**Kick-off: two-tier wall shelf**

We are starting work on a two-tier wall shelf for homes and small offices. The buyers want books, crockery and ornaments off the desk and floor. Many of them rent, so they will put the shelf up themselves and take it along when they move. Plan for 5,000 a year.

What it has to do:

- **Room for things.** Each tier is at least 800 mm long, with 200 mm of clear depth. The lower tier has 250 mm of clear height above it.
- **Room on the wall.** It fits a space 1.1 m wide and 650 mm high, and stands out no more than 300 mm.
- **Standing load.** Each tier carries 12 kg, evenly spread, for years. The front edge drops no more than 3 mm under it.
- **Leaning.** With both tiers loaded, someone may lean briefly on any front corner with 200 N. Nothing may stay bent or pull out of the wall.
- **Mass.** No more than 9 kg with its fixings, so that one person can hold it up.
- **Carton.** It ships flat, in an inside space of 1100 x 300 x 100 mm.
- **Fitting.** The buyer needs only common hand tools, a drill and a level. The shelf must survive being taken apart and rebuilt five times.
- **Walls.** Expect masonry, or 12.5 mm drywall on studs at 406 or 610 mm centres. We can't count on a stud behind any fixing.
- **Rooms.** The air goes from dry winter heating to humid summer. Nothing may split or bind.

Materials, processes and suppliers are open.

---

## What the shelf and the wall must bear

I size for 150 N on each tier and a 250 N hand, a margin over the brief's 12 kg and 200 N. The hand matters most. It pushes on a front corner, outboard of whatever holds the tier, so the nearer support takes more than the whole push.

The wall is the weak partner. A universal anchor in 12.5 mm drywall has a working load of 150 N, and no fixing can count on a stud. The layout must therefore keep the pull on the top fixing low.

## Two tall frames

Four separate brackets are the obvious choice. With supports 580 mm apart and a corner 165 mm outboard, the hand puts 250 x 745 / 580 = 321 N on the nearer one. On a bracket with its top screw 100 mm above its foot, that pulls the screw with 321 x 249 / 100 = 800 N. The buyer would also have four brackets to line up.

One tall upright carrying both arms of a side has its top screw 504 mm above its bottom one. The same push then pulls it with about 160 N, so I use two such frames.

Joining them with cross rails into one welded frame would stiffen the shelf sideways. That frame would be about 237 mm deep and could not lie in a 100 mm carton. The boards tie the frames together instead. Two loose frames nest in one layer 30 mm thick, and with two 22 mm boards the stack is 74 mm.

## Arms that take a leaning hand

Each arm is a cantilever from the upright's front face. At the standing load it carries half of 150 N plus half a 2.5 kg board, about 88 N at 107 mm, or 9.4 N m. The hand adds 321 N at 229 mm, which brings the root to 83 N m.

A 30 x 8 mm flat bar has a section modulus of 320 mm³ and would see 259 MPa, above the 235 MPa yield of S235. It would also weigh three quarters more than tube. Steel tube of 30 x 20 x 1.5 mm, laid flat, has about 850 mm³ and sees 97 MPa at the root. The weakest section is at the rear bolt hole, with 72 N m on 673 mm³, or 107 MPa.

The upright is the same tube with a wide face on the wall. Arm and upright are both 30 mm wide, so their side walls line up and the load need not cross the middle of a thin face. Even if the whole 83 N m ran past the upright's middle hole, the stress there would be about 123 MPa.

Bolting the arms on would pack flatter. But 83 N m over a joint 20 mm high is a force of about 4 kN on a 1.5 mm wall, so the arms are welded.

## Boards, and why they are 22 mm thick

The boards are pine, edge-glued from three strips with the grain lengthwise. MDF would stay flatter, but at 750 kg/m³ it adds about 1.3 kg a board and takes the shelf to about 10 kg.

Stiffness doesn't set the thickness: 150 N sags the 580 mm span by about 0.1 mm. The threaded inserts do. Each is 15 mm long in a 17 mm blind bore, which leaves 5 mm of wood above it. An 18 mm board would leave 1 mm.

I use inserts with M6 bolts because wood screws wear their holes each time the shelf is rebuilt. The insert sits 0.5 mm above the underside, so the bolt draws the wood itself onto the arm. The M6 x 35 bolt passes the 20 mm arm and engages 11.5 mm of thread.

The boards can't just lie on the arms. A 250 N push on one corner of an empty board lifts its far end with 71 N, against some 12 N of weight there.

Each board is notched round the uprights with 0.75 mm of clearance. Under each notch a 3 mm chamfer makes room for the 2 mm weld bead on the arm; without it the board would ride on the bead.

## Letting the wood move

The arms run across the grain, where pine may move about 1.1% over a year. Between bolts 160 mm apart that is 1.8 mm. The rear bolt has a close 7 mm hole and locates the board near the wall. The front bolt has a 9 mm hole, which leaves 1.4 mm each way after coating. The rear bolt's 0.4 mm adds to that, which gives a shelf built in the driest or the dampest season 1.8 mm. That only equals the movement and leaves nothing for bolts off centre, so the front hole must be made wider before release. Two close holes would give 0.8 mm between them and bind.

## Holding on to the wall

Each upright has three fixings: one at mid-height and one 25 mm from each end of the tube. In hollow drywall a leaning hand puts 264 N on the top one if all three share the shear, and that is already 1.8 times what a universal anchor may carry. There I use M6 bolts in steel strap toggles, which have a working load of 280 N and stay in place without their bolts.

The end bolts are 30 mm long. Their 10.5 mm heads pass through a 12 mm access hole in the front wall and clamp the rear wall directly, so the top bolt's pull doesn't squeeze the tube. The middle bolt, 50 mm long, passes through both walls and is only snugged. The toggles' rims hold the uprights 1 mm off the drywall, so each upright pivots on its bottom toggle, 504 mm below the top one.

For masonry, the box also holds wood screws and 40 mm nylon anchors: 5 x 50 mm with 10 mm heads for the ends, 5 x 70 mm for the middle. They reach 48.5 and 50 mm into the wall, past the end of the anchor. Where a stud does lie behind an upright, the same screws go straight into it.

At the standing load each side weighs about 186 N, or 62 N a bolt. The top bolt is also pulled by 2 x 88 x 127 / 504 = 44 N. Together that is 76 N, little more than a quarter of the toggle's working load.

## Making 5,000 a year

- **Tubes:** sawn from stock and drilled in jigs. This suits 10,000 uprights and 20,000 arms without forming tools, and asks for square cuts and stock drill sizes. The arms are drilled from the top, so no burr stands under the board.
- **Frames:** MIG welded in a jig, dressed and powder coated black. Each arm's open tip vents and drains it. A jig pin in the 9 mm hole stops an arm from going in end for end.
- **Boards:** routed in two set-ups, first from below for bores, outline and notches, then from above for the rounded edges. The notch corners keep a 3.5 mm cutter radius. Stain and lacquer go on all faces, so that both sides take up moisture alike.
- **Bought:** eight LDPE tube plugs, eight zinc inserts, ten connector bolts with 15 mm heads, eight for the boards and two for the wall, four button-head bolts and six strap toggles; for masonry, six wood screws and six nylon anchors.

## Order of assembly

The factory welds and coats the frames, then presses in the plugs, which would not survive the oven. It drives the inserts into the finished boards.

The buyer stands the frames parallel, slides the lower board on from the front and starts its four bolts, then does the same with the upper board. With the unit square, all eight bolts are snugged. The buyer levels it on the wall, marks, drills, fits the toggles or anchors, drives the four short bolts or screws and then snugs the two long ones.

## Check against the brief

- **Room for things:** met. Each tier is 914 mm long and 234 mm deep in front of the uprights. There is 280 mm of height under the upper bolt heads. The brief asks for 800, 200 and 250 mm.
- **Room on the wall:** met, at 914 x 559 x 254 mm in a space of 1100 x 650 x 300 mm.
- **Standing load, 12 kg a tier:** met by calculation, with about 11 MPa in the arms and the top toggle at little more than a quarter of its working load. Even if it bore its side's whole weight alone, it would see 191 N of its 280 N.
- **Front edge drop:** to be tested. I estimate 0.3 mm on a rigid wall; the give of toggles in drywall comes on top.
- **Leaning:** met by calculation in the steel, not shown in the wall. The steel sees about 123 MPa or less with 250 N, against a yield of 235 MPa. In drywall, a pull of 159 + 44 = 203 N and shear of (321 + 186) / 3 = 169 N put about 264 N on the top toggle, within its 280 N. If the middle bolt is slack and takes no shear, that grows to 325 N, over the working load. The brief's own 200 N and 12 kg then give a pull of 127 + 36 = 163 N and shear of (257 + 154) / 2 = 205 N, or 262 N together, which is within it by only 6%, and only if both end bolts share the shear equally. Their 7 mm holes don't ensure that. The top fixing therefore needs a toggle with a higher working load, or a second toggle near it. A leaning test on a loaded shelf in 12.5 mm board, its middle bolts left slack, must then prove the margin. The toggles leave 13 mm holes in a rented wall and stay behind in it, so a move to another drywall needs six new ones.
- **Mass:** met, at 7.5 kg of the 9 kg allowed, with both sets of wall fixings.
- **Carton:** met, at about 914 x 258 x 74 mm before packing material, in 1100 x 300 x 100 mm.
- **Tools:** met, with a 4 mm key, a drill, a cross-head driver and a level.
- **Five rebuilds:** to be tested. The inserts have a short thread in soft pine.
- **No stud needed:** open. Every bolt has a toggle, but the top one must first be strengthened as above; the leaning test above covers this too.
- **Masonry:** not shown. The nylon anchors' working load in brick and block must be checked against the leaning hand's pull and shear.
- **Dry and humid rooms:** to be tested. The play barely covers the movement until the front hole is widened, and the lacquered wood must slide on the coated arm.

Some weak spots stay open. The 580 mm centres match neither stud spacing, so at least one frame must be reckoned on toggles. The board bolts and middle wall bolts bear on hollow tube, which dishes if they are overtightened; they need spacer sleeves, or a safe tightening worked out for the instructions. The boards' rear edges are level with the uprights' backs, so a bulge in the wall meets the board first, and on masonry the board has no gap to swell into. These edges must be set back.

design.py (build123d, millimetres) builds the pieces and their assembly, and ends with product, the parts list, where each made piece names the folder of its shop programs. Its other words: joins: how the copies of a body hold; flexible: thin and springy; order: each copy with the way it comes from, and how far; stands: false if it is held, hung or bolted down; mounted: what a wall, door or bench holds; carries: the load of its use; yearly: how many are made in a year; spec: the ratings, loads, sizes and flows of such a product.

FILE: design.py
"""Two-tier wall shelf: two pine boards bolted on two welded frames of steel tube.

The uprights' backs are the plane x = 0, on the rims of the wall toggles, and the boards run along y.
"""
from build123d import *

LENGTH, DEPTH, HEIGHT = 914, 254, 559
FRAME_CENTRES = 580  # between the usual stud spacings, so every wall bolt comes with a toggle
LOWER_SHELF = 130  # from the foot to the lower board's underside
SHELF_PITCH = 325
SHELF_LOAD, HAND_LOAD = 150, 250  # newtons on each board, and of a hand leaning on a corner

# Tube of uprights and arms
TUBE_W, TUBE_H, TUBE_R = 30, 20, 2.5
TUBE_WALL = 1.5
ARM_LENGTH = 215
WALL_HOLE_PITCH, BOLT_PITCH = 252, 160
WALL_HOLE = 7
ACCESS_HOLE = 12  # in the front wall at each end: bolt and key pass through to the rear wall
REAR_HOLE = 7  # its bolt locates the board
FRONT_HOLE = 9  # lets the board swell and shrink across its grain

# Board
BOARD_T = 22
LONG_EDGE_R, END_EDGE_R, CORNER_R = 5, 2, 1.5
UNDER_CHAMFER = 1
WELD_RELIEF = 3  # chamfer under each notch, room for the bead on top of the arm
NOTCH_GAP = 0.75  # all round the upright
NOTCH_R = 3.5  # left by the router cutter
PILOT_D, PILOT_DEPTH, COUNTERBORE_D = 8.5, 17, 12.5  # seat of an insert
INSERT_SINK = 0.5  # above the underside, so that a bolt draws the wood onto the arm

# Bought tube plug
FLANGE_T, FLANGE_EDGE_R = 2.5, 1
SHANK_W, SHANK_H, SHANK_LENGTH, SHANK_R = 24, 14, 12, 2
PLUG_WALL, NOSE_CHAMFER = 1.5, 0.8
FIN_GRIP = 0.6  # over the bore as fitted; sold at 28.5 x 18.5, the fins fold back in it like barbs
FIN_COUNT, FIN_PITCH, FIN_T = 3, 3, 0.4
FIN_LEAD, FIN_TAPER = 1, 60  # mm and degrees

# Bought fasteners
BOLT_HEAD_D, BOLT_HEAD_H, BOLT_HEAD_R = 15, 2.5, 1.5
BOLT_D, BOLT_LENGTH, BOLT_KEY = 6, 35, 4  # M6 x 1 with a socket for a 4 mm key
INSERT_D, INSERT_LENGTH = 10, 15
INSERT_FLANGE_D, INSERT_FLANGE_T = 12, 1
INSERT_SOCKET, INSERT_SOCKET_DEPTH = 6.1, 3  # for a 6 mm key
WALL_BOLT_LENGTH = 50  # through the whole upright into a toggle
SHORT_LENGTH, SHORT_HEAD_D, SHORT_HEAD_H = 30, 10.5, 3.3  # through its rear wall only
DRYWALL = 12.5
TOGGLE_HOLE = 13  # in the drywall
TOGGLE_RIM_D, TOGGLE_RIM_T = 18, 1  # stands on the drywall, and the upright on it
STRAP_X, STRAP_W, STRAP_T = 5, 6, 1.5
BAR_LENGTH, BAR_W, BAR_T = 45, 10, 5
BAR_Z = -(TOGGLE_RIM_T + DRYWALL)  # where the bar bears on the back of the drywall

# Sizes and places that follow from these
UPRIGHT_LENGTH = HEIGHT - 2 * FLANGE_T
BORE_W, BORE_H, BORE_R = TUBE_W - 2 * TUBE_WALL, TUBE_H - 2 * TUBE_WALL, TUBE_R - TUBE_WALL
COUNTERBORE_DEPTH = INSERT_SINK + INSERT_FLANGE_T
NOTCH_W, NOTCH_DEPTH = TUBE_W + 2 * NOTCH_GAP, TUBE_H + NOTCH_GAP
FRAME_Y = (-FRAME_CENTRES / 2, FRAME_CENTRES / 2)
SHELF_Z = (LOWER_SHELF, LOWER_SHELF + SHELF_PITCH)
END_HOLE_Z = (-WALL_HOLE_PITCH, WALL_HOLE_PITCH)  # from the upright's middle
WALL_HOLE_Z = (0, *END_HOLE_Z)
ARM_HOLES = ((BOLT_PITCH / 2, REAR_HOLE), (-BOLT_PITCH / 2, FRONT_HOLE))  # from the arm's middle
ARM_X = -TUBE_H - ARM_LENGTH / 2
BOLT_XY = [(ARM_X + x, y) for y in FRAME_Y for x, _ in ARM_HOLES]


def make_board():
    """Grain along y. Origin: middle of the lower rear edge."""
    # Three pine strips glued edge to edge before routing, drawn as one solid
    with BuildPart() as board:
        with BuildSketch():
            with Locations((-DEPTH / 2, 0)):
                RectangleRounded(DEPTH, LENGTH, CORNER_R)
            with Locations([(0, y) for y in FRAME_Y]):
                RectangleRounded(2 * NOTCH_DEPTH, NOTCH_W, NOTCH_R, mode=Mode.SUBTRACT)
        extrude(amount=BOARD_T)
        chamfer(board.edges().group_by(Axis.Z)[0], UNDER_CHAMFER)
        # The long top edges are rounded, the ends only eased
        with BuildSketch(Plane.XZ) as across:
            Rectangle(DEPTH, BOARD_T, align=(Align.MAX, Align.MIN))
            fillet(across.vertices().group_by(Axis.Y)[-1], LONG_EDGE_R)
        extrude(amount=LENGTH, both=True, mode=Mode.INTERSECT)
        with BuildSketch(Plane.YZ) as along:
            Rectangle(LENGTH, BOARD_T, align=(Align.CENTER, Align.MIN))
            fillet(along.vertices().group_by(Axis.Y)[-1], END_EDGE_R)
        extrude(amount=-DEPTH, mode=Mode.INTERSECT)
        # Room for the weld beads
        with BuildSketch():
            with Locations([(0, y) for y in FRAME_Y]):
                RectangleRounded(2 * (NOTCH_DEPTH + WELD_RELIEF), NOTCH_W + 2 * WELD_RELIEF, NOTCH_R + WELD_RELIEF)
        extrude(amount=WELD_RELIEF, taper=45, mode=Mode.SUBTRACT)
        # Blind bores for the inserts, counterbored so that their flanges stay clear of the arms
        for diameter, depth in ((PILOT_D, PILOT_DEPTH), (COUNTERBORE_D, COUNTERBORE_DEPTH)):
            with BuildSketch():
                with Locations(BOLT_XY):
                    Circle(diameter / 2)
            extrude(amount=depth, mode=Mode.SUBTRACT)
    return board.part


def tube_section():
    with BuildSketch() as section:
        RectangleRounded(TUBE_W, TUBE_H, TUBE_R)
        RectangleRounded(BORE_W, BORE_H, BORE_R, mode=Mode.SUBTRACT)
    return section.sketch


def make_upright():
    """Tube along z, a wide face on the wall, with three places for wall screws."""
    with BuildPart() as upright:
        with BuildSketch():
            add(tube_section(), rotation=90)
        extrude(amount=UPRIGHT_LENGTH / 2, both=True)
        for heights, diameter, depth in ((WALL_HOLE_Z, WALL_HOLE, TUBE_H), (END_HOLE_Z, ACCESS_HOLE, TUBE_WALL)):
            with BuildSketch(Plane.YZ.offset(-TUBE_H / 2)):
                with Locations([(0, z) for z in heights]):
                    Circle(diameter / 2)
            extrude(amount=depth, mode=Mode.SUBTRACT)
    return upright.part


def make_arm():
    """Tube along x, lying flat. Its open tip vents it in welding and coating."""
    with BuildPart() as arm:
        with BuildSketch(Plane.YZ):
            add(tube_section())
        extrude(amount=ARM_LENGTH / 2, both=True)
        for x, diameter in ARM_HOLES:
            with Locations((x, 0, TUBE_H / 2)):
                Hole(diameter / 2)
    return arm.part


def make_plug():
    """Stock ribbed plug for 30 x 20 tube. Its flange seats on z = 0, its shank points to -z."""
    with BuildPart() as plug:
        with BuildSketch():
            RectangleRounded(TUBE_W, TUBE_H, TUBE_R)
        extrude(amount=FLANGE_T)
        fillet(plug.edges().group_by(Axis.Z)[-1], FLANGE_EDGE_R)
        with BuildSketch():
            RectangleRounded(SHANK_W, SHANK_H, SHANK_R)
        extrude(amount=-SHANK_LENGTH)
        chamfer(plug.edges().group_by(Axis.Z)[0], NOSE_CHAMFER)
        # Fins, each with a lead-in
        for n in range(FIN_COUNT):
            with BuildSketch(Plane.XY.offset(-(n + 1) * FIN_PITCH)) as fin:
                RectangleRounded(BORE_W + FIN_GRIP, BORE_H + FIN_GRIP, TUBE_R)
            extrude(amount=FIN_T)
            extrude(fin.sketch, amount=-FIN_LEAD, taper=FIN_TAPER)
        # Shank and flange are cored out to an even wall
        with BuildSketch(Plane.XY.offset(-SHANK_LENGTH)):
            RectangleRounded(SHANK_W - 2 * PLUG_WALL, SHANK_H - 2 * PLUG_WALL, SHANK_R - PLUG_WALL)
        extrude(amount=SHANK_LENGTH + FLANGE_T - PLUG_WALL, mode=Mode.SUBTRACT)
    return plug.part


def make_bolt(length=BOLT_LENGTH, head_d=BOLT_HEAD_D, head_h=BOLT_HEAD_H):
    """Furniture connector bolt: its wide, low head needs no washer."""
    with BuildPart() as bolt:
        with BuildSketch():
            Circle(head_d / 2)
        extrude(amount=head_h)
        fillet(bolt.edges().sort_by(Axis.Z)[-1], BOLT_HEAD_R)
        with BuildSketch():
            Circle(BOLT_D / 2)
        extrude(amount=-length)
        with BuildSketch(Plane.XY.offset(head_h)):
            RegularPolygon(BOLT_KEY / 2, 6, major_radius=False)
        extrude(amount=-BOLT_HEAD_H, mode=Mode.SUBTRACT)
    return bolt.part


def make_insert():
    """Screw-in insert for wood, M6 inside. Its flange stands on z = 0."""
    with BuildPart() as bush:
        for diameter, length in ((INSERT_D, INSERT_LENGTH), (INSERT_FLANGE_D, INSERT_FLANGE_T)):
            with BuildSketch():
                Circle(diameter / 2)
                Circle(BOLT_D / 2, mode=Mode.SUBTRACT)
            extrude(amount=length)
        with BuildSketch():
            RegularPolygon(INSERT_SOCKET / 2, 6, major_radius=False)
        extrude(amount=INSERT_SOCKET_DEPTH, mode=Mode.SUBTRACT)
    return bush.part


def make_short_wall_bolt():
    """Its button head passes the access hole and bears on the inside of the upright's rear wall."""
    return make_bolt(SHORT_LENGTH, SHORT_HEAD_D, SHORT_HEAD_H)


def make_toggle():
    """Strap toggle as set in drywall: its rim's face is on z = 0, its bar behind the drywall."""
    # The steel channel is drawn as a plain bar; the rim and the two straps are nylon
    with BuildPart() as toggle:
        with BuildSketch():
            Circle(TOGGLE_RIM_D / 2)
            Circle(WALL_HOLE / 2, mode=Mode.SUBTRACT)
        extrude(amount=-TOGGLE_RIM_T)
        with BuildSketch():
            with Locations((-STRAP_X, 0), (STRAP_X, 0)):
                Rectangle(STRAP_T, STRAP_W)
        extrude(amount=BAR_Z)
        with BuildSketch(Plane.XY.offset(BAR_Z)):
            Rectangle(BAR_LENGTH, BAR_W)
            Circle(BOLT_D / 2, mode=Mode.SUBTRACT)
        extrude(amount=-BAR_T)
    return toggle.part


if __name__ == "__main__":
    board, upright, arm, plug = make_board(), make_upright(), make_arm(), make_plug()
    bolt, bush = make_bolt(), make_insert()
    long_bolt, short_bolt, toggle = make_bolt(WALL_BOLT_LENGTH), make_short_wall_bolt(), make_toggle()
    upright_places = [Pos(-TUBE_H / 2, y, HEIGHT / 2) for y in FRAME_Y]
    arm_places = [Pos(ARM_X, y, z - TUBE_H / 2) for y in FRAME_Y for z in SHELF_Z]
    bolt_places = [Pos(x, y, z) for z in SHELF_Z for x, y in BOLT_XY]
    facing_room = Rot(0, -90, 0)
    plug_places = [place * Rot(flip, 0, 90) * Pos(0, 0, UPRIGHT_LENGTH / 2)
                   for place in upright_places for flip in (180, 0)]
    plug_places += [place * facing_room * Rot(0, 0, 90) * Pos(0, 0, ARM_LENGTH / 2) for place in arm_places]
    # Six fixings on the wall: the middle heads sit on the uprights, those at the ends inside them
    middle_places = [Pos(0, y, HEIGHT / 2) * facing_room for y in FRAME_Y]
    end_places = [Pos(0, 0, z) * place for place in middle_places for z in END_HOLE_Z]
    assembly = Compound(children=[
        *[place * upright for place in upright_places],  # Upright
        *[place * arm for place in arm_places],  # Arm
        *[place * plug for place in plug_places],  # Tube plug
        *[Pos(0, 0, z) * board for z in SHELF_Z],  # Board
        *[place * Pos(0, 0, INSERT_SINK) * bush for place in bolt_places],  # Threaded insert
        *[place * Rot(180, 0, 0) * Pos(0, 0, TUBE_H) * bolt for place in bolt_places],  # Board bolt
        *[place * Pos(0, 0, TUBE_H) * long_bolt for place in middle_places],  # Wall bolt
        *[place * Pos(0, 0, TUBE_WALL) * short_bolt for place in end_places],  # Short wall bolt
        *[place * toggle for place in middle_places + end_places],  # Wall toggle
    ])

UP, DOWN, FRONT = [0, 0, 1], [0, 0, -1], [-1, 0, 0]


def copies(name, first, last):
    return [f"{name}-{n}" for n in range(first, last + 1)]


def frame_steps(n):
    """A frame is welded and coated, and only then plugged."""
    return {"group": f"frame {n}", "steps": [
        {"put": [f"Upright-{n}"]},
        {"put": copies("Arm", 2 * n - 1, 2 * n), "from": FRONT, "travel": TUBE_H},
        {"put": [f"Tube plug-{2 * n - 1}"], "from": DOWN, "travel": 2 * SHANK_LENGTH},
        {"put": [f"Tube plug-{2 * n}"], "from": UP, "travel": 2 * SHANK_LENGTH},
        {"put": copies("Tube plug", 2 * n + 3, 2 * n + 4), "from": FRONT, "travel": 2 * SHANK_LENGTH}]}


def board_steps(n):
    return {"group": f"board {n}", "steps": [
        {"put": [f"Board-{n}"]},
        {"put": copies("Threaded insert", 4 * n - 3, 4 * n), "from": DOWN, "travel": 2 * INSERT_LENGTH}]}


def wall_bolt(kind, length, grams):
    return {"bought": f"{kind} bolt M{BOLT_D} x {length}, hexagon socket",
            "material": "bolt steel 23MnB4", "finish": "blackened steel", "grams": grams,
            "threads": [{"male": True, "d": BOLT_D, "pitch": 1, "from": [0, 0, 0], "to": [0, 0, -length]}]}


product = {
    "name": "Two-tier wall shelf",
    "yearly": 5000,
    "pieces": {
        # The frames' black paint is a powder coat
        "Upright": {"folder": "upright", "material": "mild steel S235", "finish": "black paint"},
        "Arm": {"folder": "arm", "material": "mild steel S235", "finish": "black paint"},
        "Board": {"folder": "board", "material": "pine", "finish": "walnut"},
        # Only the plug's thin fins flex, and they are drawn as fitted, pressing into the bore
        "Tube plug": {
            "bought": f"ribbed plug for rectangular tube {TUBE_W} x {TUBE_H}, wall 1 to 2.5",
            "material": "LDPE", "finish": "black plastic", "grams": 3, "flexible": True},
        "Threaded insert": {
            "bought": f"flanged screw-in insert for wood M{BOLT_D} x {INSERT_LENGTH}, hexagon drive",
            "material": "zinc", "finish": "zinc", "grams": 4,
            "threads": [{"male": False, "d": BOLT_D, "pitch": 1,
                         "from": [0, 0, INSERT_SOCKET_DEPTH], "to": [0, 0, INSERT_LENGTH]},
                        {"male": True, "d": INSERT_D, "pitch": -2.5,
                         "from": [0, 0, INSERT_FLANGE_T], "to": [0, 0, INSERT_LENGTH]}]},
        "Board bolt": {
            "bought": f"furniture connector bolt M{BOLT_D} x {BOLT_LENGTH}, hexagon socket",
            "material": "cold-heading steel C10C", "finish": "blackened steel", "grams": 10,
            "threads": [{"male": True, "d": BOLT_D, "pitch": 1, "from": [0, 0, 0], "to": [0, 0, -BOLT_LENGTH]}]},
        # For masonry the box also holds six wood screws and six nylon anchors, undrawn
        "Wall bolt": wall_bolt("furniture connector", WALL_BOLT_LENGTH, grams=13),
        "Short wall bolt": wall_bolt("button-head", SHORT_LENGTH, grams=8),
        "Wall toggle": {
            "bought": f"strap toggle M{BOLT_D} for a {TOGGLE_HOLE} mm hole, working load 280 N in {DRYWALL} mm drywall",
            "material": "mild steel S235", "finish": "zinc steel", "grams": 18,
            "threads": [{"male": False, "d": BOLT_D, "pitch": 1,
                         "from": [0, 0, BAR_Z], "to": [0, 0, BAR_Z - BAR_T]}]},
    },
    "joins": [
        # MIG all round each arm's root: 2 mm fillets above and below, the sides dressed; beads undrawn
        *[[f"Arm-{n}", f"Upright-{(n + 1) // 2}", "weld"] for n in range(1, 5)],
        *[[f"Tube plug-{n}", f"Upright-{(n + 1) // 2}", "press"] for n in range(1, 5)],
        *[[f"Tube plug-{n + 4}", f"Arm-{n}", "press"] for n in range(1, 5)],
    ],
    "order": [
        frame_steps(1), frame_steps(2), board_steps(1), board_steps(2),
        {"group": "shelf", "steps": [
            {"put": ["@frame 1"]},
            {"put": ["@frame 2"], "from": [0, 1, 0], "travel": TUBE_W},
            {"put": ["@board 1"], "from": FRONT, "travel": DEPTH},
            {"put": copies("Board bolt", 1, 4), "from": DOWN, "travel": BOLT_LENGTH + 5},
            {"put": ["@board 2"], "from": FRONT, "travel": DEPTH},
            {"put": copies("Board bolt", 5, 8), "from": DOWN, "travel": BOLT_LENGTH + 5}]},
        {"put": copies("Wall toggle", 1, 6)},
        {"put": ["@shelf"], "from": FRONT, "travel": DEPTH},
        {"put": copies("Short wall bolt", 1, 4), "from": FRONT, "travel": SHORT_LENGTH + TUBE_H + 5},
        {"put": copies("Wall bolt", 1, 2), "from": FRONT, "travel": WALL_BOLT_LENGTH + 5},
    ],
    "stands": False,
    "mounted": copies("Wall toggle", 1, 6),
    "carries": [{"on": [name], "newtons": SHELF_LOAD} for name in copies("Board", 1, 2)],
    "spec": {"size": [LENGTH, None, HEIGHT], "grams": 7450,
             "loads": [{"on": "Board-2", "newtons": HAND_LOAD, "way": DOWN,
                        "at": [LONG_EDGE_R - DEPTH, END_EDGE_R - LENGTH / 2, SHELF_Z[1] + BOARD_T]}]},
}
